**Product**
A brushless AC servo motor with a built-in position encoder, for feed axes and indexing drives. Machine builders buy it together with our own drives.

**Why**
Our drive range has no motor between 1 and 1.5 kW. Customers want one that fits the flange and cable sets they already use.

**Performance**
- 1.3 kW at 1,500 r/min, 3,000 r/min at most
- 8.34 N m continuous, 23.3 N m peak
- Smooth at low speed
- Drive: three-phase 200 V, 10.7 A continuous, 28 A peak
- Encoder: 8,192 pulses a turn on 5 V line drivers. The drive must know the rotor's position at switch-on.
- The drive does the stopping; no holding brake

**Must fit**
- Flange 130 mm square, spigot 110 h7 and 6 mm high, four M8 screws on a 145 mm circle
- Shaft end 22 h6, 40 mm long, for a 6 × 6 key, tip 58 mm from the mounting face. Hubs are drawn on with an M8 screw.
- Box receptacles to MIL-DTL-5015 on top: 18-10 for power, 20-29 for signals

**Loads and life**
- 686 N radial at the middle of the shaft end, 343 N axial either way
- 20,000 hours of bearing life at 1,500 r/min under both loads

**Surroundings**
- Continuous duty at up to 40 °C, no forced air, class F winding
- IP67, apart from the shaft's passage and the plugs
- Gearbox oil may stand against the shaft
- The shaft seal must be replaceable without opening the motor

**Limits, without plugs**
- 210 mm behind the mounting face
- 120 mm from the axis to the top of the receptacles
- 11 kg

**Business**
- 6,000 a year
- Factory cost of €220 at most
- We build on our own lines. Tooling is repaid over five years, so a tool should serve as many pieces as it can.

## Design

**What the shaft asks of the bearings**

The radial load acts 38 mm in front of the mounting face. With the front bearing's middle 15.5 mm behind that face and the rear one 117.5 mm further back, the front bearing carries 686 × (53.5 + 117.5) / 117.5 = 998 N, and the rear one 312 N.

A 6206 goes in front. Axially it sees 343 N plus 90 N from the rear wave washer. With a catalogue rating of 19.5 kN and an equivalent load of about 1,350 N, it lasts (19.5 / 1.35)³ ≈ 3,000 million turns, or 33,000 hours at 1,500 r/min. Behind, a 6204 rated 12.8 kN sees about 0.4 kN: over 300,000 hours.

The shaft is C45. Its circlip groove, 28.6 mm across, sees 686 N × 45.5 mm = 31 N m, which is 14 MPa in bending. The keyway's end, as an 18.5 mm bar, sees 34 MPa with the peak torque; a notch factor of three makes 100 MPa, against about 250 MPa in fatigue.

**Torque inside a 130 mm frame**

The stator is 116 mm across, which leaves 7 mm to the flat top of the housing and 6 mm to the fin tips at its sides: a 3 mm wall, then the fins. At 120 mm the tie-bolt threads would stand only 1.9 mm from the bore, against 3.9 mm now.

I compare two windings. A distributed one must span a pole pitch of 37 mm at each end, and its coils cross. A coil round each tooth spans only about 16 mm, and a needle can wind it in place. Less copper, less length and no coil insertion decide for twelve single-tooth coils with eight poles. A lane of 2.6 mm stays free between coils for the needle.

Each phase has two parallel paths of 2 × 46 turns. At an estimated 1.11 mWb a tooth, the torque constant is 1.5 × 4 × 92 × 0.00111 × √2 = 0.87 N m/A. Rated torque then takes 9.6 A, and the peak 27 A. At 3,000 r/min the same flux gives about 157 V between lines, of the drive's 200 V, before the winding's own drop.

A coil holds 54 g of 0.9 mm wire, which is 9.5 m and 0.26 ohm. Hot, that is about 0.35 ohm a phase, so the copper loses 3 × 0.35 × 9.6² = 97 W at rated torque. It leaves through the fins and the flange.

**Smooth running from one rotor die**

Twelve slots and eight poles cog every 15 degrees. Two rows of magnets set 7.5 degrees apart cancel the main part of that. Two different laminations would do it, but would need two dies. Instead the key stands 3.75 degrees off a pole, and the second half of the core is the same sheet turned over.

Sixteen neodymium magnets sit on the flats of an octagon, 1 mm from the stator iron. At 3,000 r/min a 28 g magnet pulls outward with about 100 N, only 0.1 MPa on its bond; a 0.3 mm glass band backs that up. Brass rings at both ends take the balancing holes.

**Holding the stator when the housing is hot**

The stack has 0.1 mm of interference in the aluminium housing. Aluminium outgrows steel by 116 × 11e-6 = 0.0013 mm per kelvin, so the grip is gone near 100 °C. Retaining compound then carries torque and heat, and a 3 mm spring pin backs it: 23.3 N m at 58 mm radius is 402 N, against about 3 kN in single shear.

**A housing without draft**

The housing is the same section from end to end, so it is extruded in 6063, sawn, bored and tapped. A die-cast one 127 mm long, at 1.5 degrees, would lose 3.3 mm of the 6 to 7 mm outside the stator to draft. Extrusion also has the cheaper tool.

The two brackets, bearing cap, pedestal, encoder cover and encoder housing have bosses, ribs and pockets, so they are die-cast in A380. They carry draft, even walls and 0.5 mm of stock on most machined faces.

**Fixed in front, floating behind**

The front bearing is clamped, so the shaft end keeps its place as the motor warms. A steel retainer with its own three screws holds it from inside. The seal therefore sits in a separate cap that comes off alone. Its lip faces outward, against the gearbox oil.

The rear bearing slides in a steel liner. The liner is pressed in with at least 0.05 mm of interference; at 100 °C the bracket eases by 52 × 11e-6 × 80 = 0.046 mm, which leaves almost nothing; more interference, or a bond, must be worked out.

**An encoder that ignores the motor's growth**

The simplest encoder puts the disc on the motor shaft and the detector on the bracket. But over the 130 mm from the front bearing to the shaft's rear end, a 60 K rise moves the two apart by 130 × 11e-6 × 60 = 0.09 mm, nearly half of a 0.2 mm reading gap, before bearing play. So the encoder has its own pair of preloaded 6801 bearings. A 0.3 mm stainless spring plate stops its housing from turning and lets it follow the shaft.

The glass disc has 2,048 lines, read fourfold. For 0.3 s after switch-on the same three signal pairs carry the pole position. Two flats on the encoder's hollow shaft let a spanner set zero and hold it while the centre bolt is tightened.

**Wires and water**

The power receptacle's solder cups reach 8 mm below its flange, more than the 7 mm of metal over the stator. A pedestal 20 mm high makes room for them and for the leads' service loops. The three phase leads rise through a silicone bush. The earth lead has its own screw in the housing.

O-rings seal both registers and the cap. Flat NBR gaskets seal the cover, the pedestal and both receptacles. Copper rings sit under the cap screws. Bare lands on the pedestal pass through its gaskets, limit their squeeze and earth the power receptacle metal to metal.

**The remaining pieces**

Laminations are stamped from 0.5 mm M400-50A, 150 of each kind a motor, which pays for progressive dies. One moulded PBT insulator fits both ends of the stator. Slot liners and wedges are die-cut from PET film, faced with aramid for class F. The shaft is turned, hardened under the seal and ground. Bearings, O-rings, seal, magnets, disc, emitter and connectors are bought.

**Order of assembly and service**

The wound, varnished stator drops into the heated housing from the rear, against a shoulder. Pin, bush, earth, pedestal and power receptacle follow. The rotor, complete with front bracket and cap, goes in from the front; then come the rear bracket, the encoder and the cover. Slack in the signal wires lets the cover come off before its plug is pulled.

**Check against the brief**

- Torque, speed and current: not shown. 9.6 of 10.7 A, 27 of 28 A and 157 of 200 V rest on an estimated flux, without drag or saturation; a field calculation must settle the turns, then a test.
- Low-speed smoothness: to be tested.
- Winding temperature: estimated at 120 °C in 40 °C air, under class F's 155 °C, but without iron loss; to be worked out and tested.
- Shaft loads and bearing life: met by rating life, 33,000 hours at the front bearing for 20,000 asked; the grease's life in the warm motor is to be tested.
- Flange 130 mm, spigot 110 h7 × 6, holes on 145; shaft 22 h6 × 40, tip 58, key 6, M8; receptacles 18-10 and 20-29: met.
- Length 185 of 210 mm, height 109 of 120 mm, mass 9.6 of 11 kg: met.
- Encoder: 4 × 2,048 = 8,192 pulses, with pole tracks; the detector chip and 5 V line drivers aren't in the model yet and must be added.
- Brake: none, as asked.
- IP67: to be tested.
- Oil at the shaft: the seal's lip faces it; to be tested.
- Seal change: met, three screws once the motor is off its machine.
- Cost: not costed; due before release, against €220. The extruded housing, needle winding, single rotor die and shared insulator serve it.

Weak spots still open: there is no temperature sensor, so the drive must guard the winding by current; I have to ask whether it can, or add a sensor. The power contacts are rated 23 A, so the 27 A peak must be short; the maker has to say how short. The encoder's wire socket is rated only to 105 °C; its temperature must be worked out. Nothing but screw torque limits the squeeze of the gaskets under the cover and the signal receptacle; both need metal stops. The rear liner may barely grip in the hot bracket; it needs more interference, or a bond.

design.py (build123d, millimetres) builds the pieces and their assembly, and ends with product, the parts list, where each made piece names the folder of its shop programs. Part 1 of 3:

FILE: design.py
"""Brushless AC servo motor, 130 mm frame, 1.3 kW at 1,500 r/min, with an optical encoder.

Motor pieces have Z along the shaft, toward its tip, and Y up. Encoder pieces have Z toward the rear.
"""
import math
from functools import cache

from build123d import *


# ---- Frame
FRAME = 130
AXIS_H = FRAME / 2
SHOULDER = 39  # half width of each side, between the corner recesses
WAIST_R = 64  # floor of the corner recesses
BODY_L = 185
TIE = (56.5, -32)  # the first of four tie bolts, which stand like a pinwheel
TIE_DEPTH = 18
STOCK = 0.5  # on the cast faces that are machined
DRAFT = 1.5
PLAY = 0.04  # off a spigot that slides into its bore
GASKET_T = 1
GASKET_GAP = 0.8  # a gasket as squeezed

# ---- Front bracket: 130 flange with spigot 110 h7 and four holes on PCD 145
FLANGE_T = 12
PLATE_T = 4.5
FLANGE_CORNERS = 165
MOUNT_PCD, MOUNT_HOLE, MOUNT_BOSS = 145, 9, 18
SPIGOT_D, SPIGOT_H, SPIGOT_PLAY = 110, 6, 0.02
SPIGOT_BAND = (-0.035, 0)  # h7
TIE_HOLE, TIE_SINK_D, TIE_SINK = 6.6, 11, 7
REGISTER_L, REGISTER_PLAY = 6, 0.02  # j6 in H7
FRONT_REGISTER_D = 114
RING_GROOVE_W, RING_GROOVE_DEPTH, RING_GROOVE_AT = 2.1, 1.15, 2  # for a cord of 1.5
FRONT_WEB = -7

# ---- Bearing cap
CAP_D, CAP_T, CAP_SEAT = 99.8, 10, -4
CAP_ROOM_D, CAP_MOUTH_D = 100, 102
CAP_LEAD_IN = (3.5, 0.5)  # a cone of 18 degrees from the mouth down to the room, for the O-ring
CAP_GROOVE_D, CAP_GROOVE = 96.9, (1, 3.6)  # ISO 3601-2 for a cord of 2, which it squeezes by 22%
CAP_SCREW_R, CAP_SCREW_ANGLE, CAP_SCREW_SEAT = 43, 30, 4
SCREW_BOSS_D, BOSS_THREAD, BOSS_CORE = 10, 12.3, (3.9, 11)  # blind M5 in the bracket: three for the cap, three for the retainer
SEAL_RING_D, SEAL_RING_T = 9, 1  # DIN 7603, under each screw's head
CAP_SINK_D, CAP_HOLE = 9.5, 5.5
POCKET_R, POCKET_DEPTH, POCKETS, CAP_RIB = (26, 46.5), 6.5, 12, 3.5
SEAL_D, SEAL_W, SEAL_SEAT = 45, 7, 1

# ---- Bearings: bore, outside, width
FRONT_BEARING = (30, 62, 16)  # 6206
REAR_BEARING = (20, 47, 14)  # 6204
SMALL_BEARING = (12, 21, 5)  # 6801
FRONT_BEARING_AT = -7.5
FRONT_BEARING_END = FRONT_BEARING_AT - FRONT_BEARING[2]
REAR_BEARING_AT = -126
JOURNAL_FIT, JOURNAL_BAND = 0.01, (0.002, 0.011)  # k5
FRONT_SEAT_D = FRONT_BEARING[1] - 0.02  # N7, as aluminium eases when hot
OUTER_RING_BORE = 54  # the bracket's lip and the retainer bear on the outer ring only
RETAINER_T, RETAINER_D, RETAINER_LOBE = 5, 72, 18
RETAINER_SINK_D = 11.2  # ISO 10642 M5
RETAINER_NIP = 0.25  # the ring stands 0.08 to 0.3 proud of its hub; the retainer, drawn flat, springs down onto the bosses and clamps it with 1 to 4 kN
FRONT_HUB_END = FRONT_BEARING_END + RETAINER_NIP
WAVE_H = 2.2
LINER_D, LINER_LIP_D, LINER_L = 52, 38, 17.5

# ---- Housing
HOUSING_L = 127
HOUSING_END = -FLANGE_T - HOUSING_L
EXTRUDED_BORE = 113
WALL_R = 61  # root of the fins
FINS, FIN_PITCH, FIN_GAP, FIN_DEPTH, FIN_TIP = 12, 6.8, 4, 11, 64
TOP_GROOVES, TOP_GROOVE_DEPTH = ((30, 4), (35.5, 3)), 7  # middle and width of each
TIE_BOSS_R = 4.5
SERRATION_R, SERRATION_PITCH, SERRATIONS = 0.4, 1.2, 10
WAIST_SERRATION_R, WAIST_SERRATION_STEP, WAIST_SERRATIONS = 0.5, 1.5, 8
RELIEF_W, RELIEF_DEPTH = 1.5, 0.3  # at the stator's shoulder
LEADS_AT, LEAD_HOLE = -123, 10
BUSH_GRIP, BUSH_BORE, BUSH_L, BUSH_COLLAR = 0.3, 7.5, 7.5, (13, 1.5)
EARTH_STUD = (-2.8, -9)  # from the middle of the pedestal
LABEL_AT, LABEL, LABEL_T = -46, (36, 27), 0.25

# ---- Stator: 12 slots; a phase has two parallel paths, each of two coils with 46 turns of 0.9 wire, in star
STATOR_D, STATOR_BORE = 116, 79
SHRINK_FIT = 0.1  # shrunk in with a retaining compound for 200 C, which carries torque and heat when the housing eases above 95 C
SHEET_T, SHEETS = 0.5, 150
STACK = SHEET_T * SHEETS
STACK_FRONT = -42
STACK_END = STACK_FRONT - STACK
SLOTS, TOOTH_W, SLOT_FLOOR, SLOT_MOUTH, SLOT_OPENING, SLOT_R = 12, 9.5, 52.3, 41.3, 3, 0.6
PEG_R, PEG_HOLE, PEG_L = 54.5, 2.5, 3  # the sheets are stacked on pins through these holes
GROOVE_DEPTH = 2.3  # along the whole stack; a guide in the pin's hole clocks it as it drops in, and the spring pin then takes the guide's place, without play
INSULATOR_T, INSULATOR_D, CROWN, CHEEK_T, CHEEK_GAP = 2.5, 113, 2, 1.6, 7
CHANNEL_T, WEDGE_T, WEDGE_W = 0.3, 0.5, 11.2
LINED_L = STACK + 2 * INSULATOR_T  # the liner stands out of the iron at both ends
COIL_SPAN, END_TURN = (42.3, SLOT_FLOOR - CHANNEL_T), 6
NEEDLE_LANE = 2.6  # between two coils, for a needle 2.2 wide; beside it there is room for 57 turns
INSULATOR_H = INSULATOR_T + CROWN + END_TURN

# ---- Rotor: 8 poles in two skewed rows
POLES, SKEW = 8, 7.5
CORE_FLATS, CORE_SEAT_D, CORE_RIB = 67, 34, 1
MAGNET_W, MAGNET_T, MAGNET_EDGE, MAGNET_L = 25.5, 5, 1.8, 37
CROWN_R = ((MAGNET_W / 2) ** 2 + (MAGNET_T - MAGNET_EDGE) ** 2) / (2 * (MAGNET_T - MAGNET_EDGE))
BAND_T = 0.3
BALANCE_D, BALANCE_T, BALANCE_FIT = 68, 5, 0.08

# ---- Shaft: end 22 h6 x 40 with a keyway for a 6 x 6 key, JIS B 1301
SHAFT_TIP, SHAFT_D, SHAFT_END_L, COLLAR_D = 58, 22, 40, 28
KEY_W, KEY_DEPTH, KEY_L, KEY_ANGLE = 6, 3.5, 28, 20
TIP_CONE_D, TIP_BORE, TIP_THREAD, TIP_DRILL = 12.2, (8.4, 6), 19, 25  # tapped centre DIN 332-2 D M8, to draw a hub on and hold it
COLLAR_END = -3.5
CLIP_GROOVE_D, CLIP_GROOVE_W = 28.6, 1.6  # DIN 471
ABUTMENT_D, REAR_ABUTMENT_D, TAIL_D = 38, 26, 16
CORE_KEY_DEPTH = 3
SHAFT_REAR = -146
PILOT_D, PILOT_DEPTH, CENTRE_THREAD = 8, 6, 16  # for the encoder

# ---- Rear bracket
REAR_T, REAR_WEB, REAR_HUB_D, REAR_HOLE_D = 7, -3, 60, 24
REAR_HUB_TOP = REAR_BEARING_AT - HOUSING_END
COVER_PILOT_D, COVER_PILOT_H = 80, 4
COVER_SCREW_R, COVER_THREAD, EAR_R = 48, 7.3, 33.5

# ---- Encoder cover
COVER_AT = HOUSING_END - REAR_T - GASKET_GAP
COVER_L = BODY_L + COVER_AT
COVER_D, COVER_WALL, TOWER_W, TOWER_ROOF = 85, 3, 42, 7.5
CHANNEL_W, CHANNEL_ROOF = 22, 3.5  # the roof is thinner between the receptacle's screws
LUG_D, LUG_T = 12, 5

# ---- Encoder, measured from its spring plate
SPRING_T, SPRING_BORE, SPRING_WEB, SPRING_BAR = 0.3, 20, 30, 5
ARM_W, ARM_L, ARM_GAP, PAD_D = 1.2, 17, 1.4, 7
EAR_W, EAR_L, EAR_NECK, EAR_SWING = 15, 8, 6, 5
ENCODER_AT = HOUSING_END - REAR_T - COVER_PILOT_H - SPRING_T
PAD_R = 20
CARRIER_D, CARRIER_PLATE, CARRIER_LIP, CARRIER_LIP_D = 56, (9, 12), 2, 19.2
SHIM_BORE, SHIM_T = 18, 0.5  # between the outer rings of the two bearings, so that their inner rings can be pushed together
POST_R, POST_ANGLE, BOARD_AT = 24, 30, 23.5
DISC_D, DISC_T, DISC_AT, DISC_SEAT_D = 39, 1, 16, 20
HUB_END, HUB_BORE, BOLT_SEAT, BOLT_SINK_D = 30, 4.3, 18, 7.5
HUB_FLATS, HUB_FLATS_L = 10, 3.5  # above the main board, for a spanner
OPTICS_ANGLE, OPTICS_R, HEADER_R, HEADER_PITCH, HEADER_WAYS = 330, 16.5, 24.5, 1.27, 9
CHIP_H, READ_GAP = 0.9, 0.2  # the gap to the disc's chrome side is set on a feeler while the bearings' adhesive cures
DETECTOR_T, DETECTOR_R, DETECTOR_SPAN = 1, (12, 26.8), 44
DETECTOR_AT = DISC_AT - READ_GAP - CHIP_H - DETECTOR_T
DETECTOR_SCREW_R, DETECTOR_SCREW_ANGLE = 23, 33
BOARD_D, BOARD_T, BOARD_BORE = 58, 1.6, 14
SOCKET_Y, SOCKET_PITCH, SOCKET_PINS = 15, 2, 9  # JST PH
LED_PITCH, LED_FLANGE_D, LED_CAN_D, LED_H = 2.54, 5.4, 4.7, 5.2  # TO-46 with a lens
LED_TAB_R, LED_TAB_W, LED_TAB_ANGLE = 3.7, 1, -45
LED_STANDOFF = 0.5  # it is soldered on a gauge, so that its metal can stands clear of its pads
DUST_D, DUST_BORE, DUST_SKIRT = 59.4, 55, 2

# ---- Pedestal and connectors, MIL-DTL-5015 shells 18 and 20
POWER_AT, SIGNAL_AT = -112, -166
PEDESTAL, PEDESTAL_H, PEDESTAL_WALL, TOE = (41, 41), 20, 2.5, 3
PIP_Y, PIP_D, PIP_L = 16, 3, 3
LAND_D = 5.4  # bare lands round its screws pass through both gaskets: they limit the squeeze, and earth pedestal and receptacle
PEDESTAL_THREAD, TOWER_THREAD = 6, 4.8  # blind, so that no water follows the screws in
SHELL_FLANGE_T, SHELL_TAIL, CUP_L, UNEF_18 = 3.2, 4, 4, 1.411
POWER = dict(flange=35, holes=27, thread=28.6, top=22.2, tail=26, nut=34, ring=30, barrel=27.5, back=25.4, clamp=29, sleeve=19, cable=12, lift=8, pin=2.4,
             pins=[(3, 3), (3, -3), (-3, 3), (-3, -3)])
SIGNAL = dict(flange=38, holes=29.4, thread=31.8, top=22.2, tail=29, nut=37.5, ring=33, barrel=31, back=30.2, clamp=33.5, sleeve=22, cable=8, lift=6.5, pin=1.6,
              pins=[(r * math.sin(math.tau * k / n), r * math.cos(math.tau * k / n)) for r, n in ((8.5, 11), (4, 6)) for k in range(n)])
NUT_H, RING_SPAN, CLAMP_AT, CLAMP_H = 19, (22.5, 33), 41, 13  # up from the coupling nut's lower edge
SADDLE_AT, SADDLE_H, SADDLE_T, EAR_T = 14.5, 11, 2, 4  # up from the clamp's lower edge
POST_T, SADDLE_GAP = 2.4, 1.6  # a post stands between the ears of the two saddles
SLEEVE_GRIP = 0.6  # by which the saddle squeezes the sleeve onto the cable
POWER_Z = FRAME + 2 * GASKET_GAP + PEDESTAL_H
SIGNAL_Z = FRAME + GASKET_GAP

MIN_Z = (Align.CENTER, Align.CENTER, Align.MIN)


def polar(r, angle):
    return r * math.cos(math.radians(angle)), r * math.sin(math.radians(angle))


def bolt_circle(r, count, start):
    return [polar(r, start + 360 * k / count) for k in range(count)]


def square(side):
    return [(x * side / 2, y * side / 2) for x, y in ((1, 1), (-1, 1), (-1, -1), (1, -1))]


TIES = [TIE, (-TIE[1], TIE[0]), (-TIE[0], -TIE[1]), (TIE[1], -TIE[0])]
MOUNTS = bolt_circle(MOUNT_PCD / 2, 4, 45)
CAP_SCREWS = bolt_circle(CAP_SCREW_R, 3, CAP_SCREW_ANGLE)
RETAINER_SCREWS = bolt_circle(CAP_SCREW_R, 3, -CAP_SCREW_ANGLE)
COVER_SCREWS = bolt_circle(COVER_SCREW_R, 4, 45)
EARS = bolt_circle(EAR_R, 2, 90)
PADS = bolt_circle(PAD_R, 2, 0)
POSTS = bolt_circle(POST_R, 3, POST_ANGLE)
PEGS = bolt_circle(PEG_R, 3, 30)
DETECTOR_HOLES = [polar(DETECTOR_SCREW_R, side * DETECTOR_SCREW_ANGLE) for side in (1, -1)]
DETECTOR_SCREWS = [polar(DETECTOR_SCREW_R, OPTICS_ANGLE + side * DETECTOR_SCREW_ANGLE) for side in (1, -1)]
HEADER_PINS = [(HEADER_R, (k - HEADER_WAYS // 2) * HEADER_PITCH) for k in range(HEADER_WAYS)]
SOCKET_HOLES = [((SOCKET_PINS // 2 - k) * SOCKET_PITCH, SOCKET_Y) for k in range(SOCKET_PINS)]
PIPS = [(0, PIP_Y), (0, -PIP_Y)]


def outline(points, plane=Plane.XY):
    """A closed outline; a third number rounds that corner."""
    with BuildSketch(plane) as sketch:
        Polygon(*[p[:2] for p in points], align=None)
        for x, y, radius in [p for p in points if len(p) > 2]:
            fillet(sketch.vertices().sort_by_distance((x, y, 0))[0], radius)
    return sketch.sketch


def turned(*points):
    """The half section of a round piece, as (radius, z)."""
    return outline(points, Plane.XZ)


def to_axis(points):
    """All that lies inside a bore's contour."""
    return turned((0, points[0][1]), *points, (0, points[-1][1]))


def bosses(places, d, start, end, draft=2):
    """Tapered bosses or cored holes, d across at start."""
    tip = d / 2 - abs(end - start) * math.tan(math.radians(draft))
    with BuildPart() as part:
        with Locations(*[(x, y, (start + end) / 2) for x, y in places]):
            Cone(*((d / 2, tip) if end > start else (tip, d / 2)), abs(end - start))
    return part.part


def drilled(places, d, start, end, point=0):
    """Holes from start to end; point: the drill's angle, if they are blind."""
    cone = math.copysign(d / 2 / math.tan(math.radians(point / 2)), end - start) if point else 0
    with BuildPart() as drill:
        revolve(turned((0, start), (d / 2, start), (d / 2, end), (0, end + cone)), Axis.Z)
    return [Pos(x, y) * drill.part for x, y in places]


def blind_thread(places, d, pitch, start, depth):
    """Tapped from start, and drilled a good pitch and a half deeper."""
    core = round(d - pitch, 2)
    return drilled(places, d, start, start + depth) + drilled(places, core, start, start + depth + math.copysign(1.5 * pitch + 0.05, depth), 140)


def level(part, z):
    """The edges that lie in one plane."""
    return ShapeList(edge for edge in part.edges() if abs(edge.bounding_box().min.Z - z) + abs(edge.bounding_box().max.Z - z) < 0.02)


def register(d, face, way):
    """The contour of a spigot with its O-ring groove, from its end to the shoulder at face."""
    r, root = (d - REGISTER_PLAY) / 2, d / 2 - RING_GROOVE_DEPTH
    return [(x, face + way * z) for x, z in ((r - 0.5, REGISTER_L), (r, REGISTER_L - 0.5), (r, RING_GROOVE_AT + RING_GROOVE_W), (root, RING_GROOVE_AT + RING_GROOVE_W),
                                             (root, RING_GROOVE_AT), (r, RING_GROOVE_AT), (r, 0))]


# ---------------------------------------------------------------- housing

def groove_floor(offset, width, depth):
    """How near to the centre line a groove in the +X side comes: its wall keeps clear of the bore and the tie bolt."""
    floor = max(AXIS_H - depth, math.sqrt((WALL_R + width / 2) ** 2 - offset ** 2) - width / 2)
    return TIE[0] + TIE_BOSS_R if abs(offset - TIE[1]) < TIE_BOSS_R + width / 2 else floor


def grooves(rows, angle):
    """Round-bottomed grooves in two opposite sides."""
    with BuildSketch() as sketch:
        with PolarLocations(0, 2, angle):
            for offset, width, depth in rows:
                with Locations((groove_floor(offset, width, depth) + FRAME / 10, offset)):
                    SlotOverall(FRAME / 5, width)
    return sketch.sketch


def fin_gaps(width):
    return grooves([((k - FINS / 2) * FIN_PITCH, width, FIN_DEPTH) for k in range(1, FINS)], 0)


def frame_outline():
    with BuildSketch() as sketch:
        RectangleRounded(2 * FIN_TIP, 2 * SHOULDER, 0.8)
        RectangleRounded(2 * SHOULDER, FRAME, 0.8)
        Circle(WAIST_R)
    return sketch.sketch


@cache
def housing_section():
    """The extrusion, with four screw ports."""
    along = [FIN_TIP - (k + 1.5) * SERRATION_PITCH for k in range(SERRATIONS)]
    with BuildSketch() as sketch:
        add(frame_outline())
        add(fin_gaps(FIN_GAP), mode=Mode.SUBTRACT)
        fillet([v for v in sketch.vertices() if abs(v.X) > FIN_TIP - 0.01 and abs(v.Y) < SHOULDER - 1], 0.8)
        add(grooves([(side * offset, width, TOP_GROOVE_DEPTH) for offset, width in TOP_GROOVES for side in (1, -1)], 90), mode=Mode.SUBTRACT)
        fillet([v for v in sketch.vertices() if abs(v.Y) > AXIS_H - 0.01 and abs(v.X) < SHOULDER - 1], 0.6)
        with PolarLocations(0, 4):
            with Locations(*[(a, SHOULDER) for a in along], *[(SHOULDER, a) for a in along]):
                Circle(SERRATION_R, mode=Mode.SUBTRACT)
            with Locations(*[polar(WAIST_R, 45 + (k - (WAIST_SERRATIONS - 1) / 2) * WAIST_SERRATION_STEP) for k in range(WAIST_SERRATIONS)]):
                Circle(WAIST_SERRATION_R, mode=Mode.SUBTRACT)
        Circle(EXTRUDED_BORE / 2, mode=Mode.SUBTRACT)
        with Locations(*TIES):
            Circle(2.5, mode=Mode.SUBTRACT)
    return sketch.sketch


STATOR_STOP = STACK_FRONT + FLANGE_T
HOUSING_BORE = [(STATOR_D / 2 + 0.4, -HOUSING_L), (STATOR_D / 2, -HOUSING_L + 1), (STATOR_D / 2, STATOR_STOP - RELIEF_W),
                (STATOR_D / 2 + RELIEF_DEPTH, STATOR_STOP - RELIEF_W), (STATOR_D / 2 + RELIEF_DEPTH, STATOR_STOP), (FRONT_REGISTER_D / 2, STATOR_STOP),
                (FRONT_REGISTER_D / 2, -1), (FRONT_REGISTER_D / 2 + 0.4, 0)]
HOUSING_TOP = Plane((0, AXIS_H, POWER_AT + FLANGE_T), x_dir=(0, 0, 1), z_dir=(0, 1, 0))  # under the pedestal


def make_housing():
    with BuildPart() as housing:
        extrude(housing_section(), -HOUSING_L, dir=(0, 0, 1))
        revolve(to_axis(HOUSING_BORE), Axis.Z, mode=Mode.SUBTRACT)
        add(drilled(TIES, 6, 0, -TIE_DEPTH) + drilled(TIES, 6, -HOUSING_L, TIE_DEPTH - HOUSING_L), mode=Mode.SUBTRACT)
        with BuildSketch(HOUSING_TOP):
            with Locations((LEADS_AT - POWER_AT, 0)):
                Circle(LEAD_HOLE / 2)
            with Locations(EARTH_STUD):
                Circle(2)
            Circle(SPRING_PIN_D / 2)
        extrude(amount=-12, mode=Mode.SUBTRACT)
        for holes in (drilled(PIPS, PIP_D + 0.2, 0, -PIP_L, 140), blind_thread(square(POWER["holes"]), 3, 0.5, 0, -PEDESTAL_THREAD)):
            add([HOUSING_TOP * hole for hole in holes], mode=Mode.SUBTRACT)
    return housing.part


def make_lead_bush():
    """It keeps the phase leads off the edges of their hole."""
    r, bore, (collar, high) = (LEAD_HOLE + BUSH_GRIP) / 2, BUSH_BORE / 2, BUSH_COLLAR
    with BuildPart() as bush:
        revolve(turned((bore + 0.2, high, 0.6), (collar / 2 - 0.05, high, 0.4), (collar / 2, 0), (r + 0.05, 0), (r - 0.05, 1 - BUSH_L), (r - 0.3, -BUSH_L), (bore, -BUSH_L)), Axis.Z)
    return bush.part


def make_label():
    with BuildPart() as label:
        with BuildSketch():
            RectangleRounded(*LABEL, 1.5)
        extrude(amount=LABEL_T)
    return label.part


# ---------------------------------------------------------------- front bracket, cap and retainer

SPIGOT_R = (SPIGOT_D - SPIGOT_PLAY) / 2
FRONT_SPIGOT = [(SPIGOT_R - 0.5, SPIGOT_H), (SPIGOT_R, SPIGOT_H - 0.5), (SPIGOT_R, 0)]
FRONT_BORE = [(CAP_MOUTH_D / 2 + 0.5, SPIGOT_H), (CAP_MOUTH_D / 2, SPIGOT_H - 1), (CAP_MOUTH_D / 2, CAP_LEAD_IN[0]), (CAP_ROOM_D / 2, CAP_LEAD_IN[1]),
              (CAP_ROOM_D / 2, CAP_SEAT), (OUTER_RING_BORE / 2 + 0.5, CAP_SEAT), (OUTER_RING_BORE / 2, CAP_SEAT - 0.5), (OUTER_RING_BORE / 2, FRONT_BEARING_AT),
              (FRONT_SEAT_D / 2, FRONT_BEARING_AT), (FRONT_SEAT_D / 2, FRONT_HUB_END + 0.5), (FRONT_SEAT_D / 2 + 0.5, FRONT_HUB_END)]
FRONT_REGISTER = register(FRONT_REGISTER_D, -FLANGE_T, -1)
FRONT_WAIST = FRONT_BEARING_AT - STOCK  # where the two cores meet, behind the lip


@cache
def cast_front_bracket():
    back, hub_end, rim_end = -FLANGE_T - STOCK, FRONT_HUB_END - STOCK, -FLANGE_T - REGISTER_L - STOCK
    lip, seat, rim = OUTER_RING_BORE / 2, FRONT_BEARING[1] / 2, FRONT_REGISTER_D / 2
    with BuildPart() as casting:
        with BuildSketch(Plane.XY.offset(STOCK)) as plate:
            Rectangle(FRAME, FRAME)
            Circle(FLANGE_CORNERS / 2, mode=Mode.INTERSECT)
            fillet(plate.vertices(), 8)
        extrude(amount=-PLATE_T - STOCK, taper=DRAFT)
        with BuildSketch(Plane.XY.offset(STOCK)) as frame:
            Rectangle(FRAME, 2 * SHOULDER)
            Rectangle(2 * SHOULDER, FRAME)
            for angle in (45, 135):
                SlotCenterToCenter(MOUNT_PCD, MOUNT_BOSS, rotation=angle)
            fillet([v for v in frame.vertices() if SHOULDER - 0.01 < min(abs(v.X), abs(v.Y)) < SHOULDER + 0.01], 2)
        extrude(amount=back - STOCK, taper=DRAFT)
        revolve(turned((0, SPIGOT_H + STOCK), (SPIGOT_D / 2 + 0.4, SPIGOT_H + STOCK), (SPIGOT_D / 2 + 0.6, STOCK), (rim + 0.6, back), (rim + 0.4, rim_end), (0, rim_end)), Axis.Z)
        revolve(turned((0, rim_end), (seat + 4.6, rim_end), (seat + 4.4, hub_end), (0, hub_end)), Axis.Z)
        revolve(turned((seat + 4.6, rim_end), (seat + 5, FRONT_WEB, 1.5), (rim - 4, FRONT_WEB, 1), (rim - 3.5, rim_end)), Axis.Z, mode=Mode.SUBTRACT)
        add(bosses(CAP_SCREWS + RETAINER_SCREWS, SCREW_BOSS_D, FRONT_WEB, hub_end, 1.5))
        with BuildSketch(Plane.XY.offset(FRONT_WEB)):
            with PolarLocations(44.5, 6, CAP_SCREW_ANGLE):
                Rectangle(21, 3.5)  # ribs
        extrude(amount=-10, taper=3)
        with BuildSketch(Plane.XY.offset(back)) as pockets:  # they keep the walls even
            Rectangle(FRAME - 5, 2 * SHOULDER - 5)
            Rectangle(2 * SHOULDER - 5, FRAME - 5)
            with PolarLocations(rim + 2, 4, 45):
                Rectangle(10, MOUNT_BOSS - 6)
            Circle(rim + 1.2, mode=Mode.SUBTRACT)
            with Locations(*TIES):
                Rectangle(TIE_SINK_D + 4, TIE_SINK_D + 4, mode=Mode.SUBTRACT)
            add(pockets.faces().sort_by(SortBy.AREA)[:4], mode=Mode.SUBTRACT)
            fillet(pockets.vertices(), 1)
            with PolarLocations(rim + 3, 4, 53.5):
                Circle(1.8)
        extrude(amount=FLANGE_T + STOCK - PLATE_T, taper=2, mode=Mode.SUBTRACT)
        revolve(to_axis([(CAP_MOUTH_D / 2 - 0.4, SPIGOT_H + STOCK), (CAP_MOUTH_D / 2 - 0.65, CAP_LEAD_IN[0]), (CAP_ROOM_D / 2 - 0.4, CAP_LEAD_IN[1]),
                         (CAP_ROOM_D / 2 - 0.7, CAP_SEAT + STOCK), (lip - 0.3, CAP_SEAT + STOCK), (lip - 0.55, FRONT_WAIST), (seat - 0.85, FRONT_WAIST), (seat - 0.3, hub_end)]),
                Axis.Z, mode=Mode.SUBTRACT)
        add(bosses(MOUNTS, MOUNT_HOLE - 0.4, back, STOCK, 2.7), mode=Mode.SUBTRACT)
        add(bosses(TIES, TIE_SINK_D - 0.6, STOCK, STOCK - TIE_SINK, 3.6), mode=Mode.SUBTRACT)
        for places, start, way in ((CAP_SCREWS, CAP_SEAT + STOCK, -1), (RETAINER_SCREWS, hub_end, 1)):
            add(bosses(places, BOSS_CORE[0], start, start + way * BOSS_CORE[1], 3), mode=Mode.SUBTRACT)
    return casting.part


def make_front_bracket():
    with BuildPart() as bracket:
        add(cast_front_bracket())
        revolve(turned(*FRONT_SPIGOT, (FRAME, 0), (FRAME, 10), (0, 10), (0, SPIGOT_H)), Axis.Z, mode=Mode.SUBTRACT)
        revolve(to_axis(FRONT_BORE), Axis.Z, mode=Mode.SUBTRACT)
        revolve(turned(*FRONT_REGISTER, (FRAME, -FLANGE_T), (FRAME, -30), (0, -30), (0, FRONT_HUB_END), (50, FRONT_HUB_END), (50, FRONT_REGISTER[0][1])), Axis.Z, mode=Mode.SUBTRACT)
        add(drilled(MOUNTS, MOUNT_HOLE, 0, -FLANGE_T), mode=Mode.SUBTRACT)
        add(drilled(TIES, TIE_HOLE, 0, -FLANGE_T), mode=Mode.SUBTRACT)
        add(drilled(TIES, TIE_SINK_D, 0, -TIE_SINK), mode=Mode.SUBTRACT)
        add(blind_thread(CAP_SCREWS, 5, 0.8, CAP_SEAT, -BOSS_THREAD), mode=Mode.SUBTRACT)
        add(blind_thread(RETAINER_SCREWS, 5, 0.8, FRONT_HUB_END, BOSS_THREAD), mode=Mode.SUBTRACT)
    return bracket.part


CAP_NOSE, CAP_NOSE_D = -2.5, OUTER_RING_BORE - PLAY  # it centres the seal in the bracket's lip
CAP_RECESS_D, CAP_LIP_D = 46, 36
CAP_RIM = [(CAP_D / 2 - 0.4, CAP_T), (CAP_D / 2, CAP_T - 0.4), (CAP_D / 2, CAP_GROOVE[1]), (CAP_GROOVE_D / 2, CAP_GROOVE[1]), (CAP_GROOVE_D / 2, CAP_GROOVE[0]),
           (CAP_D / 2, CAP_GROOVE[0])]
CAP_BACK = [(CAP_NOSE_D / 2 - 0.4, CAP_NOSE), (CAP_NOSE_D / 2, CAP_NOSE + 0.4), (CAP_NOSE_D / 2, 0), (CAP_D / 2 - 0.4, 0), (CAP_D / 2, 0.4)]
CAP_BORE = [(SEAL_D / 2 + 0.4, CAP_T), (SEAL_D / 2, CAP_T - 1), (SEAL_D / 2, SEAL_SEAT), (CAP_LIP_D / 2, SEAL_SEAT)]
CAP_RECESS = [(CAP_RECESS_D / 2, CAP_NOSE), (CAP_RECESS_D / 2 - 0.3, -1), (CAP_LIP_D / 2, -1)]


@cache
def cast_bearing_cap():
    top, nose, rim = CAP_T + STOCK, CAP_NOSE - STOCK, CAP_D / 2
    with BuildPart() as casting:
        revolve(turned((SEAL_D / 2 - 0.3, top), (rim + 0.35, top), (rim + 0.65, -STOCK), (CAP_NOSE_D / 2 + 0.6, -STOCK), (CAP_NOSE_D / 2 + 0.4, nose),
                       (CAP_RECESS_D / 2 - 0.3, nose), (CAP_RECESS_D / 2 - 0.8, -1 - STOCK), (CAP_LIP_D / 2 - 0.7, -1 - STOCK), (CAP_LIP_D / 2 - 0.4, SEAL_SEAT + STOCK),
                       (SEAL_D / 2 - 0.8, SEAL_SEAT + STOCK)), Axis.Z)
        with BuildSketch(Plane.XY.offset(top)) as pockets:
            Circle(POCKET_R[1])
            Circle(POCKET_R[0], mode=Mode.SUBTRACT)
            with PolarLocations(CAP_SCREW_R, POCKETS):
                Rectangle(CAP_SCREW_R, CAP_RIB, mode=Mode.SUBTRACT)
            with PolarLocations(0, 3, CAP_SCREW_ANGLE):
                Polygon((22, -1), (50, -9), (50, 9), (22, 1), align=None, mode=Mode.SUBTRACT)  # a rib widens round each screw
            fillet(pockets.vertices(), 2)
        extrude(amount=-POCKET_DEPTH - STOCK, taper=5, mode=Mode.SUBTRACT)
        fillet(level(casting, CAP_T - POCKET_DEPTH), 1)
        add(bosses(CAP_SCREWS, CAP_SINK_D - 0.6, top, CAP_SCREW_SEAT + STOCK, 4.2), mode=Mode.SUBTRACT)
    return casting.part


def make_bearing_cap():
    with BuildPart() as cap:
        add(cast_bearing_cap())
        revolve(turned(*CAP_RIM, *CAP_BACK[::-1], *CAP_RECESS, *CAP_BORE[::-1]), Axis.Z, mode=Mode.INTERSECT)
        add(drilled(CAP_SCREWS, CAP_SINK_D, CAP_T, CAP_SCREW_SEAT), mode=Mode.SUBTRACT)
        add(drilled(CAP_SCREWS, CAP_HOLE, CAP_T, 0), mode=Mode.SUBTRACT)
    return cap.part


def make_bearing_retainer():
    """Its own countersunk screws centre it and hold it from inside, so that the cap can come off alone."""
    with BuildPart() as retainer:
        with BuildSketch() as flat:
            Circle(RETAINER_D / 2)
            with PolarLocations(CAP_SCREW_R - 6, 3, -CAP_SCREW_ANGLE):
                SlotCenterToCenter(12, RETAINER_LOBE)
            fillet([v for v in flat.vertices() if abs(math.hypot(v.X, v.Y) - RETAINER_D / 2) < 0.01 and abs(v.Y) > 0.01], 4)
            Circle(OUTER_RING_BORE / 2, mode=Mode.SUBTRACT)
        extrude(amount=RETAINER_T)
        with Locations(Plane.XY.rotated((0, 180, 0))):
            with Locations(*RETAINER_SCREWS):
                CounterSinkHole(CAP_HOLE / 2, RETAINER_SINK_D / 2, RETAINER_T, 90)
    return retainer.part


# ---------------------------------------------------------------- rear bracket

LINER_FLOOR = REAR_HUB_TOP - LINER_L
REAR_REGISTER = register(STATOR_D, 0, 1)
REAR_BORE = [(LINER_D / 2 + 0.4, REAR_HUB_TOP), (LINER_D / 2, REAR_HUB_TOP - 1), (LINER_D / 2, LINER_FLOOR), (REAR_HOLE_D / 2, LINER_FLOOR), (REAR_HOLE_D / 2, -REAR_T)]
REAR_PILOT = [(COVER_PILOT_D / 2 - 0.45, -REAR_T - COVER_PILOT_H), (COVER_PILOT_D / 2 - 0.05, -REAR_T - COVER_PILOT_H + 0.4), (COVER_PILOT_D / 2 - 0.05, -REAR_T)]
REAR_BOSS_TOP = 4  # the cover's screws end blind in these bosses


@cache
def cast_rear_bracket():
    rim, hub, top = STATOR_D / 2, REAR_HUB_D / 2, REAR_HUB_TOP + STOCK
    back, pilot, pilot_end = -REAR_T - STOCK, COVER_PILOT_D / 2, -REAR_T - COVER_PILOT_H - STOCK
    with BuildPart() as casting:
        extrude(Pos(0, 0, STOCK) * frame_outline(), back - STOCK, taper=2)
        extrude(Pos(0, 0, back) * fin_gaps(FIN_GAP + 0.4), STOCK - back, taper=3.4, mode=Mode.SUBTRACT)
        revolve(turned((0, STOCK), (rim + 0.6, STOCK), (rim + 0.4, REGISTER_L + STOCK), (0, REGISTER_L + STOCK)), Axis.Z)
        revolve(turned((0, REAR_WEB), (rim - 4.8, REAR_WEB), (rim - 4.2, REGISTER_L + STOCK), (0, REGISTER_L + STOCK)), Axis.Z, mode=Mode.SUBTRACT)
        revolve(turned((0, REAR_WEB), (hub + 0.6, REAR_WEB), (hub, top), (0, top)), Axis.Z)
        with BuildSketch(Plane.XY.offset(REAR_WEB)):
            with PolarLocations(42, 6, 0):
                Rectangle(26, 3.5)
        extrude(amount=6, taper=3)
        with BuildSketch(Plane.XY.offset(REAR_WEB)):
            with PolarLocations(COVER_SCREW_R + 1.5, 4, 45):
                SlotCenterToCenter(3, 9)
        extrude(amount=REAR_BOSS_TOP - REAR_WEB, taper=3)
        fillet(level(casting, REAR_WEB), 1)
        revolve(turned((0, back), (pilot + 0.6, back), (pilot + 0.4, pilot_end), (0, pilot_end)), Axis.Z)
        revolve(turned((0, -REAR_T), (pilot - 3.8, -REAR_T), (pilot - 3.4, pilot_end), (0, pilot_end)), Axis.Z, mode=Mode.SUBTRACT)
        with BuildSketch(Plane.XY.offset(-REAR_T)):
            with PolarLocations(EAR_R, 2, 90):
                RectangleRounded(10, EAR_W, 2)  # seats for the spring plate
        extrude(amount=pilot_end + REAR_T, taper=5)
        revolve(to_axis([(LINER_D / 2 - 0.25, top), (LINER_D / 2 - 0.95, LINER_FLOOR + STOCK), (REAR_HOLE_D / 2 - 0.4, LINER_FLOOR + STOCK), (REAR_HOLE_D / 2 - 0.7, -REAR_T)]),
                Axis.Z, mode=Mode.SUBTRACT)
        add(bosses(COVER_SCREWS, 3, back, 0, 2.5), mode=Mode.SUBTRACT)
    return casting.part


def make_rear_bracket():
    with BuildPart() as bracket:
        add(cast_rear_bracket())
        revolve(turned(*REAR_REGISTER, (FRAME, 0), (FRAME, 20), (0, 20), (0, REAR_HUB_TOP), (50, REAR_HUB_TOP), (50, REGISTER_L)), Axis.Z, mode=Mode.SUBTRACT)
        revolve(to_axis(REAR_BORE), Axis.Z, mode=Mode.SUBTRACT)
        revolve(turned(*REAR_PILOT, (FRAME, -REAR_T), (FRAME, -20), (0, -20), (0, REAR_PILOT[0][1])), Axis.Z, mode=Mode.SUBTRACT)
        add(drilled(TIES, TIE_HOLE, 0, -REAR_T), mode=Mode.SUBTRACT)
        add(blind_thread(COVER_SCREWS, 4, 0.7, -REAR_T, COVER_THREAD), mode=Mode.SUBTRACT)
        add(drilled(EARS, 3, REAR_PILOT[0][1], REAR_WEB + 3), mode=Mode.SUBTRACT)
    return bracket.part


LINER_FIT = 0.08
LINER_PLAY = 0.05  # on the bearing; pressing the liner in closes it to 0.02
LINER_OUTSIDE = [((LINER_D + LINER_FIT) / 2 - 0.3, LINER_L), ((LINER_D + LINER_FIT) / 2, LINER_L - 0.3), ((LINER_D + LINER_FIT) / 2, 1), ((LINER_D + LINER_FIT) / 2 - 0.4, 0)]
LINER_SEAT = LINER_L - REAR_BEARING[2] - WAVE_H
LINER_R = (REAR_BEARING[1] + LINER_PLAY) / 2
LINER_BORE = [(LINER_R + 0.5, LINER_L), (LINER_R, LINER_L - 0.5), (LINER_R, LINER_SEAT), (LINER_LIP_D / 2, LINER_SEAT), (LINER_LIP_D / 2, 0)]


def make_bearing_liner():  # the rear bearing slides in it
    with BuildPart() as liner:
        revolve(turned(*LINER_OUTSIDE, *LINER_BORE[::-1]), Axis.Z)
    return liner.part


# ---------------------------------------------------------------- stator

HALF_PITCH = 180 / SLOTS


@cache
def slot_room(inset=0.0):
    """The room between two teeth, for a slot that lies along +X."""
    apex = (TOOTH_W / 2 + inset) / math.sin(math.radians(HALF_PITCH))
    mouth, far = SLOT_MOUTH + inset, STATOR_D / 2
    side = [(x, (x - apex) * math.tan(math.radians(HALF_PITCH))) for x in (mouth, far)]
    with BuildSketch() as room:
        Polygon(*[(x, -y) for x, y in side], *side[::-1], align=None)
        Circle(SLOT_FLOOR - inset, mode=Mode.INTERSECT)
        fillet(room.vertices().filter_by(lambda v: abs(v.Y) > 1), SLOT_R - inset)
    return room.sketch


def slot_opening():
    return Pos(SLOT_MOUTH - 1.5, 0) * Rectangle(5, SLOT_OPENING, mode=Mode.PRIVATE)


@cache
def stator_slot():
    with BuildSketch() as slot:
        add(slot_room())
        add(slot_opening())
    return slot.sketch


def stator_groove():
    with BuildSketch() as groove:
        with Locations((0, STATOR_D / 2 - GROOVE_DEPTH)):
            RectangleRounded(SPRING_PIN_D, GROOVE_DEPTH + 0.5, 0.3, align=(Align.CENTER, Align.MIN))
    return groove.sketch


def make_stator_lamination():
    with BuildPart() as lamination:
        with BuildSketch():
            Circle((STATOR_D + SHRINK_FIT) / 2)
            Circle(STATOR_BORE / 2, mode=Mode.SUBTRACT)
            with PolarLocations(0, SLOTS, HALF_PITCH):
                add(stator_slot(), mode=Mode.SUBTRACT)
            with Locations(*PEGS):
                Circle(PEG_HOLE / 2, mode=Mode.SUBTRACT)
            add(stator_groove(), mode=Mode.SUBTRACT)
        extrude(amount=SHEET_T)
    return lamination.part


def crown_pockets():
    """They keep the walls even under the crowns."""
    with BuildPart() as pockets:
        with BuildSketch():
            with PolarLocations(sum(COIL_SPAN) / 2, SLOTS):
                RectangleRounded(COIL_SPAN[1] - COIL_SPAN[0] - 1, TOOTH_W - 4, 1)
        extrude(amount=INSULATOR_T, taper=1)
    return pockets.part


def make_end_insulator():
    """Each coil lies between two cheeks, on a rounded crown that leads the wire over the end of its tooth."""
    half, top, inner_cheek, outer_cheek = TOOTH_W / 2, INSULATOR_T + CROWN, COIL_SPAN[0] - 1.3, SLOT_FLOOR + 0.1
    with BuildPart() as crown:
        extrude(outline([(-half, INSULATOR_T - 0.5), (half, INSULATOR_T - 0.5), (half, top, CROWN), (-half, top, CROWN)], Plane.YZ.offset(inner_cheek + 0.6)),
                outer_cheek - inner_cheek, dir=(1, 0, 0))
    with BuildPart() as insulator:
        with BuildSketch():
            Circle(INSULATOR_D / 2)
            Circle(STATOR_BORE / 2 + 0.3, mode=Mode.SUBTRACT)
            with PolarLocations(0, SLOTS, HALF_PITCH):
                add(stator_slot(), mode=Mode.SUBTRACT)
        extrude(amount=INSULATOR_T)
        with BuildSketch(Plane.XY.offset(INSULATOR_T)):
            Circle(outer_cheek + CHEEK_T)
            Circle(outer_cheek, mode=Mode.SUBTRACT)
            with PolarLocations(outer_cheek, SLOTS, HALF_PITCH):
                Rectangle(3 * CHEEK_T, CHEEK_GAP, mode=Mode.SUBTRACT)
            with PolarLocations(inner_cheek, SLOTS):
                Rectangle(CHEEK_T, TOOTH_W - 0.6)
        extrude(amount=INSULATOR_H - INSULATOR_T, taper=1)
        with PolarLocations(0, SLOTS):
            add(crown.part)
        add(crown_pockets(), mode=Mode.SUBTRACT)
        add(bosses(PEGS, PEG_HOLE - 0.25, 0, -PEG_L, 1))
    return insulator.part


def make_slot_liner():
    """Its lips turn in under the tooth tips as far as the opening, and the wedge laps each by 4."""
    with BuildPart() as liner:
        with BuildSketch():
            add(slot_room())
            add(slot_room(CHANNEL_T), mode=Mode.SUBTRACT)
            add(slot_opening(), mode=Mode.SUBTRACT)
        extrude(amount=LINED_L)
    return liner.part


def make_slot_wedge():
    with BuildPart() as wedge:
        with BuildSketch():
            RectangleRounded(LINED_L, WEDGE_W, 1)
        extrude(amount=WEDGE_T)
    return wedge.part


def make_coil():
    """The winding of one tooth, which lies along +X."""
    slant = math.radians(HALF_PITCH)
    with BuildPart() as coil:
        for at in (COIL_SPAN[0], SLOT_FLOOR):
            with BuildSketch(Plane.YZ.offset(at)):
                RectangleRounded(2 * at * math.tan(slant) - NEEDLE_LANE / math.cos(slant), STACK + 2 * INSULATOR_H, CROWN + END_TURN)
        loft(ruled=True)
        Cylinder(COIL_SPAN[1] - 0.2, 2 * STACK, rotation=(0, 0, 180), mode=Mode.INTERSECT)
        with BuildSketch(Plane.YZ):
            RectangleRounded(TOOTH_W + 2 * CHANNEL_T, LINED_L + 2 * CROWN, CROWN)
        extrude(amount=SLOT_FLOOR, mode=Mode.SUBTRACT)
    return coil.part


# ---------------------------------------------------------------- rotor

SEAT_FRONT, SEAT_END = STACK_FRONT + BALANCE_T, STACK_END - BALANCE_T
REAR_BEARING_END = REAR_BEARING_AT - REAR_BEARING[2]
SHAFT_STEP = SHAFT_TIP - SHAFT_END_L
FRONT_JOURNAL, REAR_JOURNAL = FRONT_BEARING[0] + JOURNAL_FIT, REAR_BEARING[0] + JOURNAL_FIT
SHAFT_FRONT = [(SHAFT_D / 2 - 1, SHAFT_TIP), (SHAFT_D / 2, SHAFT_TIP - 1), (SHAFT_D / 2, SHAFT_STEP, 1), (COLLAR_D / 2 - 0.7, SHAFT_STEP), (COLLAR_D / 2, SHAFT_STEP - 1.5),
               (COLLAR_D / 2, COLLAR_END + 1), (FRONT_JOURNAL / 2, COLLAR_END), (FRONT_JOURNAL / 2, FRONT_BEARING_END), (ABUTMENT_D / 2 - 0.5, FRONT_BEARING_END),
               (ABUTMENT_D / 2, FRONT_BEARING_END - 0.5), (ABUTMENT_D / 2, SEAT_FRONT)]
SHAFT_BACK = [(TAIL_D / 2 - 0.3, SHAFT_REAR), (TAIL_D / 2, SHAFT_REAR + 0.3), (TAIL_D / 2, REAR_BEARING_END - 1), (REAR_BEARING[0] / 2 - 0.5, REAR_BEARING_END - 1),
              (REAR_JOURNAL / 2, REAR_BEARING_END), (REAR_JOURNAL / 2, REAR_BEARING_AT), (REAR_ABUTMENT_D / 2, REAR_BEARING_AT), (REAR_ABUTMENT_D / 2, SEAT_END - 1),
              (CORE_SEAT_D / 2 - 0.5, SEAT_END - 1), (CORE_SEAT_D / 2, SEAT_END), (CORE_SEAT_D / 2, SEAT_FRONT)]
TIP_CONE_DEPTH = TIP_CONE_D / 2 / math.tan(math.radians(30))
CENTRE_DRILL = CENTRE_THREAD + 3


def make_shaft():
    with BuildPart() as shaft:
        revolve(turned((0, SHAFT_TIP - TIP_CONE_DEPTH), (TIP_CONE_D / 2, SHAFT_TIP), *SHAFT_FRONT, *SHAFT_BACK[::-1], (0, SHAFT_REAR)), Axis.Z)
        for d, depth, point in ((6.8, TIP_DRILL, 140), (8, TIP_THREAD, 0), (*TIP_BORE, 0)):
            add(drilled([(0, 0)], d, SHAFT_TIP, SHAFT_TIP - depth, point), mode=Mode.SUBTRACT)
        with BuildSketch(Plane.XY.offset(FRONT_BEARING_AT)):
            Circle(ABUTMENT_D / 2)
            Circle(CLIP_GROOVE_D / 2, mode=Mode.SUBTRACT)
        extrude(amount=CLIP_GROOVE_W, mode=Mode.SUBTRACT)
        for floor, start, end in ((SHAFT_D / 2 - KEY_DEPTH, SHAFT_TIP - KEY_L, SHAFT_TIP + KEY_W), (CORE_SEAT_D / 2 - CORE_KEY_DEPTH, SEAT_END - KEY_W, STACK_FRONT + KEY_W / 2)):
            with BuildSketch(Plane((0, floor, (start + end) / 2), x_dir=(0, 0, 1), z_dir=(0, 1, 0))):
                SlotOverall(end - start, KEY_W)
            extrude(amount=KEY_W, mode=Mode.SUBTRACT)
        for d, depth, point in ((3.3, CENTRE_DRILL, 140), (4, CENTRE_THREAD, 0), (PILOT_D - 0.2, PILOT_DEPTH + 0.5, 0), (PILOT_D, PILOT_DEPTH, 0)):
            add(drilled([(0, 0)], d, SHAFT_REAR, SHAFT_REAR + depth, point), mode=Mode.SUBTRACT)
        add(bosses([(0, 0)], PILOT_D + 1, SHAFT_REAR, SHAFT_REAR + 1, 30), mode=Mode.SUBTRACT)
    return shaft.part


def make_rotor_lamination():
    """Its key stands half the skew off a pole, so that the second pack is the first one turned over."""
    corner = CORE_FLATS / 2 / math.cos(math.pi / POLES)
    with BuildPart() as lamination:
        with BuildSketch():
            RegularPolygon(corner, POLES, rotation=(360 / POLES + SKEW) / 2)
            with PolarLocations(corner, POLES, (360 / POLES + SKEW) / 2):
                Circle(CORE_RIB)  # the magnets lie between these ribs
        with BuildSketch(mode=Mode.PRIVATE) as bore:
            Circle((CORE_SEAT_D + PLAY) / 2)
            with Locations((0, CORE_SEAT_D / 2 - CORE_KEY_DEPTH + 0.3)):
                RectangleRounded(KEY_W - PLAY, KEY_W, 0.5, align=(Align.CENTER, Align.MIN), mode=Mode.SUBTRACT)
        extrude(amount=SHEET_T)
        extrude(bore.sketch, SHEET_T, mode=Mode.SUBTRACT)
    return lamination.part


def make_magnet():
    with BuildPart() as magnet:
        with BuildSketch():
            with BuildLine():
                Polyline((MAGNET_EDGE, MAGNET_W / 2), (0, MAGNET_W / 2), (0, -MAGNET_W / 2), (MAGNET_EDGE, -MAGNET_W / 2))
                ThreePointArc((MAGNET_EDGE, -MAGNET_W / 2), (MAGNET_T, 0), (MAGNET_EDGE, MAGNET_W / 2))
            make_face()
        extrude(amount=MAGNET_L)
    return magnet.part


def make_magnet_band():
    """Glass tape, drawn tight from crown to crown."""
    with BuildPart() as band:
        with BuildSketch() as centres:
            RegularPolygon(CORE_FLATS / 2 + MAGNET_T - CROWN_R, POLES)
            inside = offset(centres.sketch, CROWN_R, mode=Mode.PRIVATE)
            offset(amount=CROWN_R + BAND_T)
            add(inside, mode=Mode.SUBTRACT)
        extrude(amount=MAGNET_L)
    return band.part


BALANCE_OUTSIDE = [(BALANCE_D / 2 - 0.3, BALANCE_T), (BALANCE_D / 2, BALANCE_T - 0.3), (BALANCE_D / 2, 0)]
BALANCE_BORE = [((CORE_SEAT_D - BALANCE_FIT) / 2 + 0.6, BALANCE_T), ((CORE_SEAT_D - BALANCE_FIT) / 2, BALANCE_T - 0.6), ((CORE_SEAT_D - BALANCE_FIT) / 2, 0)]


def make_balance_ring():
    with BuildPart() as ring:
        revolve(turned(*BALANCE_OUTSIDE, *BALANCE_BORE[::-1]), Axis.Z)
    return ring.part


# ---------------------------------------------------------------- pedestal, cover and gaskets

PEDESTAL_HOLE = POWER["tail"] + 1
PEDESTAL_ROOF = PEDESTAL_H - 3
PEDESTAL_WEB = (8.5, 11.5)  # between the core pins of a screw hole
PEDESTAL_LANDS = (-GASKET_GAP, PEDESTAL_H + GASKET_GAP)

@cache
def pedestal_room():
    with BuildSketch() as room:
        Rectangle(PEDESTAL[0] - 2 * PEDESTAL_WALL, PEDESTAL[1] - 2 * PEDESTAL_WALL)
        with Locations(*square(POWER["holes"] + 6)):
            RectangleRounded(13, 13, 3.5, mode=Mode.SUBTRACT)
        with Locations(*[(x, y + math.copysign(3, y)) for x, y in PIPS]):
            SlotCenterToCenter(6, PIP_D + 0.2, rotation=90, mode=Mode.SUBTRACT)  # a rib behind each pip
        fillet([v for v in room.vertices() if max(abs(v.X), abs(v.Y)) > PEDESTAL[0] / 2 - PEDESTAL_WALL - 0.01], 1.5)
    return room.sketch


@cache
def cast_pedestal():
    front = PEDESTAL[0] / 2
    with BuildPart() as casting:
        with BuildSketch():
            RectangleRounded(*PEDESTAL, 4)
        extrude(amount=PEDESTAL_H, taper=2)
        fillet(casting.edges().group_by(Axis.Z)[-1], 1.2)
        with BuildPart():  # the toe
            with BuildSketch():
                with Locations((TOE / 2, 0)):
                    RectangleRounded(PEDESTAL[0] + TOE, PEDESTAL[1], 4)
            extrude(amount=10, taper=2)
            extrude(outline([(front + TOE + 1, 2.5), (front + TOE + 1, 11), (front - 7.5, 11)], Plane.XZ), PEDESTAL[1], both=True, mode=Mode.SUBTRACT)
        extrude(pedestal_room(), PEDESTAL_ROOF, taper=2.4, mode=Mode.SUBTRACT)
        add(bosses([(0, 0)], PEDESTAL_HOLE + 0.6, PEDESTAL_H, PEDESTAL_ROOF, 5.5), mode=Mode.SUBTRACT)
        add(bosses(PIPS, PIP_D, 0, -PIP_L, 3))
        for face, land, web in zip((0, PEDESTAL_H), PEDESTAL_LANDS, PEDESTAL_WEB):
            add(bosses(square(POWER["holes"]), LAND_D, face, land, 6))
            add(bosses(square(POWER["holes"]), 3.2, land, web, 2.5), mode=Mode.SUBTRACT)
    return casting.part


def make_pedestal():
    with BuildPart() as pedestal:
        add(cast_pedestal())
        add(drilled(square(POWER["holes"]), 3.4, *PEDESTAL_LANDS), mode=Mode.SUBTRACT)
    return pedestal.part


def keyhole(d, width, height):
    """The encoder's drum with the tower that carries its receptacle."""
    with BuildSketch() as sketch:
        Circle(d / 2)
        Rectangle(width, height, align=(Align.CENTER, Align.MIN))
        fillet([v for v in sketch.vertices() if abs(v.Y - height) < 0.01], 2.5)
        fillet([v for v in sketch.vertices() if abs(abs(v.X) - width / 2) < 0.01 and v.Y < d / 2], 6)
    return sketch.sketch


COVER_TOP = Plane((0, AXIS_H, COVER_AT - SIGNAL_AT), x_dir=(0, 0, -1), z_dir=(0, 1, 0))  # under the encoder receptacle
COVER_HOLE = SIGNAL["tail"] + 1
COVER_PILOT_DEPTH, COVER_LEAD_IN = COVER_PILOT_H, 0.4


@cache
def cast_encoder_cover():
    with BuildPart() as casting:
        extrude(Pos(0, 0, -STOCK) * keyhole(COVER_D, TOWER_W, AXIS_H + 1), COVER_L + STOCK, taper=1)
        fillet(casting.edges().group_by(Axis.Z)[-1], 1.5)
        with BuildSketch(Plane.XY.offset(-STOCK)):
            with PolarLocations(COVER_SCREW_R - 4, 4, 45):
                SlotCenterToCenter(8, LUG_D)
        extrude(amount=LUG_T + STOCK, taper=3)
        extrude(Pos(0, 0, -STOCK) * keyhole(COVER_D - 2 * COVER_WALL, TOWER_W - 2 * COVER_WALL + 0.6, AXIS_H - TOWER_ROOF + 0.6), COVER_L - 2.5 + STOCK, taper=1.6, mode=Mode.SUBTRACT)
        fillet(level(casting, COVER_L - 2.5), 1)
        with BuildSketch(Plane.XY.offset(-STOCK)):
            with Locations((0, AXIS_H - CHANNEL_ROOF)):
                RectangleRounded(CHANNEL_W, 2 * TOWER_ROOF, 2.5, align=(Align.CENTER, Align.MAX))
        extrude(amount=COVER_L - 2.5 + STOCK, taper=1.6, mode=Mode.SUBTRACT)
    return casting.part


def make_encoder_cover():
    with BuildPart() as cover:
        add(cast_encoder_cover())
        split(bisect_by=Plane.XY, keep=Keep.TOP)
        split(bisect_by=COVER_TOP, keep=Keep.BOTTOM)
        revolve(to_axis([(COVER_PILOT_D / 2 + COVER_LEAD_IN, 0), (COVER_PILOT_D / 2, COVER_LEAD_IN), (COVER_PILOT_D / 2, COVER_PILOT_DEPTH)]), Axis.Z, mode=Mode.SUBTRACT)
        add(drilled(COVER_SCREWS, 4.5, 0, LUG_T), mode=Mode.SUBTRACT)
        add([COVER_TOP * hole for hole in drilled([(0, 0)], COVER_HOLE, 0, -TOWER_ROOF - 1.5) + blind_thread(square(SIGNAL["holes"]), 3, 0.5, 0, -TOWER_THREAD)], mode=Mode.SUBTRACT)
    return cover.part


def make_cover_gasket():
    with BuildPart() as gasket:
        with BuildSketch():
            add(keyhole(COVER_D + 2, TOWER_W + 1, AXIS_H - 0.5))
            with PolarLocations(COVER_SCREW_R - 4, 4, 45):
                SlotCenterToCenter(8, LUG_D)
            add(keyhole(COVER_PILOT_D + 0.4, TOWER_W - 2 * COVER_WALL, AXIS_H - CHANNEL_ROOF - 0.5), mode=Mode.SUBTRACT)
            with Locations(*COVER_SCREWS):
                Circle(2.25, mode=Mode.SUBTRACT)
        extrude(amount=GASKET_T)
    return gasket.part


def make_pedestal_gasket():
    with BuildPart() as gasket:
        with BuildSketch():
            with Locations((TOE / 2, 0)):
                RectangleRounded(PEDESTAL[0] + TOE + 1, PEDESTAL[1] + 1, 4.5)
            for angle in (0, 90):
                RectangleRounded(PEDESTAL[0] - 2 * PEDESTAL_WALL - 0.5, 18, 3, rotation=angle, mode=Mode.SUBTRACT)
            Circle(14.4, mode=Mode.SUBTRACT)
            with Locations(*square(POWER["holes"])):
                Circle(LAND_D / 2 + 0.05, mode=Mode.SUBTRACT)
        extrude(amount=GASKET_T)
    return gasket.part


def shell_gasket(shell, side, hole):
    with BuildPart() as gasket:
        with BuildSketch():
            RectangleRounded(side, side, 4)
            Circle(shell["tail"] / 2 + 0.5, mode=Mode.SUBTRACT)
            with Locations(*square(shell["holes"])):
                Circle(hole / 2, mode=Mode.SUBTRACT)
        extrude(amount=GASKET_T)
    return gasket.part


def make_power_gasket():
    return shell_gasket(POWER, POWER["flange"] + 1.5, LAND_D + 0.1)


def make_signal_gasket():
    return shell_gasket(SIGNAL, SIGNAL["flange"], 3.1)


# ---------------------------------------------------------------- encoder

POST_THREAD, PAD_THREAD = 7.5, 7
CARRIER_FRONT = 0.8
CARRIER_SEAT_D = SMALL_BEARING[1] + 0.02  # the bearings are bonded in


@cache
def cast_encoder_housing():
    seat, (low, high) = SMALL_BEARING[1] / 2, CARRIER_PLATE
    with BuildPart() as casting:
        revolve(turned((CARRIER_LIP_D / 2 - 0.3, CARRIER_FRONT), (seat + 2.8, CARRIER_FRONT), (seat + 3.1, low, 1.5), (CARRIER_D / 2 + STOCK, low), (CARRIER_D / 2 + STOCK - 0.15, high),
                       (seat - 0.25, high), (seat - 0.8, CARRIER_LIP + STOCK), (CARRIER_LIP_D / 2 - STOCK, CARRIER_LIP + STOCK)), Axis.Z)
        add(bosses(PADS, 7.5, low, -STOCK, 2))
        with BuildSketch(Plane.XY.offset(low)):
            with PolarLocations(PAD_R - 5, 2):
                Rectangle(6, 3)
        extrude(amount=-6, taper=3)
        add(bosses(POSTS, 6, high, BOARD_AT + STOCK, 1.5))
        add(bosses(DETECTOR_SCREWS, 5, high, DETECTOR_AT + STOCK, 5))
    return casting.part


def make_encoder_housing():
    seat, (low, high) = CARRIER_SEAT_D / 2, CARRIER_PLATE
    with BuildPart() as housing:
        add(cast_encoder_housing())
        Cylinder(CARRIER_D / 2, BOARD_AT, align=MIN_Z, mode=Mode.INTERSECT)
        add(drilled(DETECTOR_SCREWS, 6, DETECTOR_AT, DETECTOR_AT + 1), mode=Mode.SUBTRACT)
        revolve(to_axis([(seat + 0.3, high), (seat, high - 0.3), (seat, CARRIER_LIP), (CARRIER_LIP_D / 2, CARRIER_LIP), (CARRIER_LIP_D / 2, 0)]), Axis.Z, mode=Mode.SUBTRACT)
        add(drilled(DETECTOR_SCREWS, 2, DETECTOR_AT, low - 1), mode=Mode.SUBTRACT)
        for places, d, core, start, way in ((POSTS, 2.5, 2.05, BOARD_AT, -POST_THREAD), (PADS, 3, 2.5, 0, PAD_THREAD)):
            add(drilled(places, d, start, start + way), mode=Mode.SUBTRACT)
            add(drilled(places, core, start, start + way + math.copysign(1.5, way), 140), mode=Mode.SUBTRACT)
    return housing.part


HUB_SHOULDER = ENCODER_AT - SHAFT_REAR
HUB_TIP = HUB_SHOULDER - PILOT_DEPTH + 0.5
SMALL_BEARINGS_AT = (CARRIER_LIP, CARRIER_LIP + SMALL_BEARING[2] + SHIM_T)
HUB_BEARINGS_END = SMALL_BEARINGS_AT[1] + SMALL_BEARING[2]
SMALL_GROOVE_D, SMALL_GROOVE_W = 11.5, 1.1  # DIN 471
SMALL_JOURNAL = SMALL_BEARING[0] - 0.02  # the inner rings are bonded on, the front one under a weight of 20 N toward the shoulder, which preloads the pair back to back
HUB_FRONT = [(PILOT_D / 2 - 0.41, HUB_TIP), (PILOT_D / 2 - 0.01, HUB_TIP + 0.4), (PILOT_D / 2 - 0.01, HUB_SHOULDER), (SMALL_JOURNAL / 2 - 0.3, HUB_SHOULDER),
             (SMALL_JOURNAL / 2, HUB_SHOULDER + 0.5), (SMALL_JOURNAL / 2, HUB_BEARINGS_END), (7.2, HUB_BEARINGS_END), (7.2, DISC_AT - 2), (DISC_SEAT_D / 2, DISC_AT - 2),
             (DISC_SEAT_D / 2, DISC_AT)]
HUB_BACK = [(SMALL_BEARING[0] / 2 - 0.3, HUB_END), (SMALL_BEARING[0] / 2, HUB_END - 0.3), (SMALL_BEARING[0] / 2, DISC_AT)]
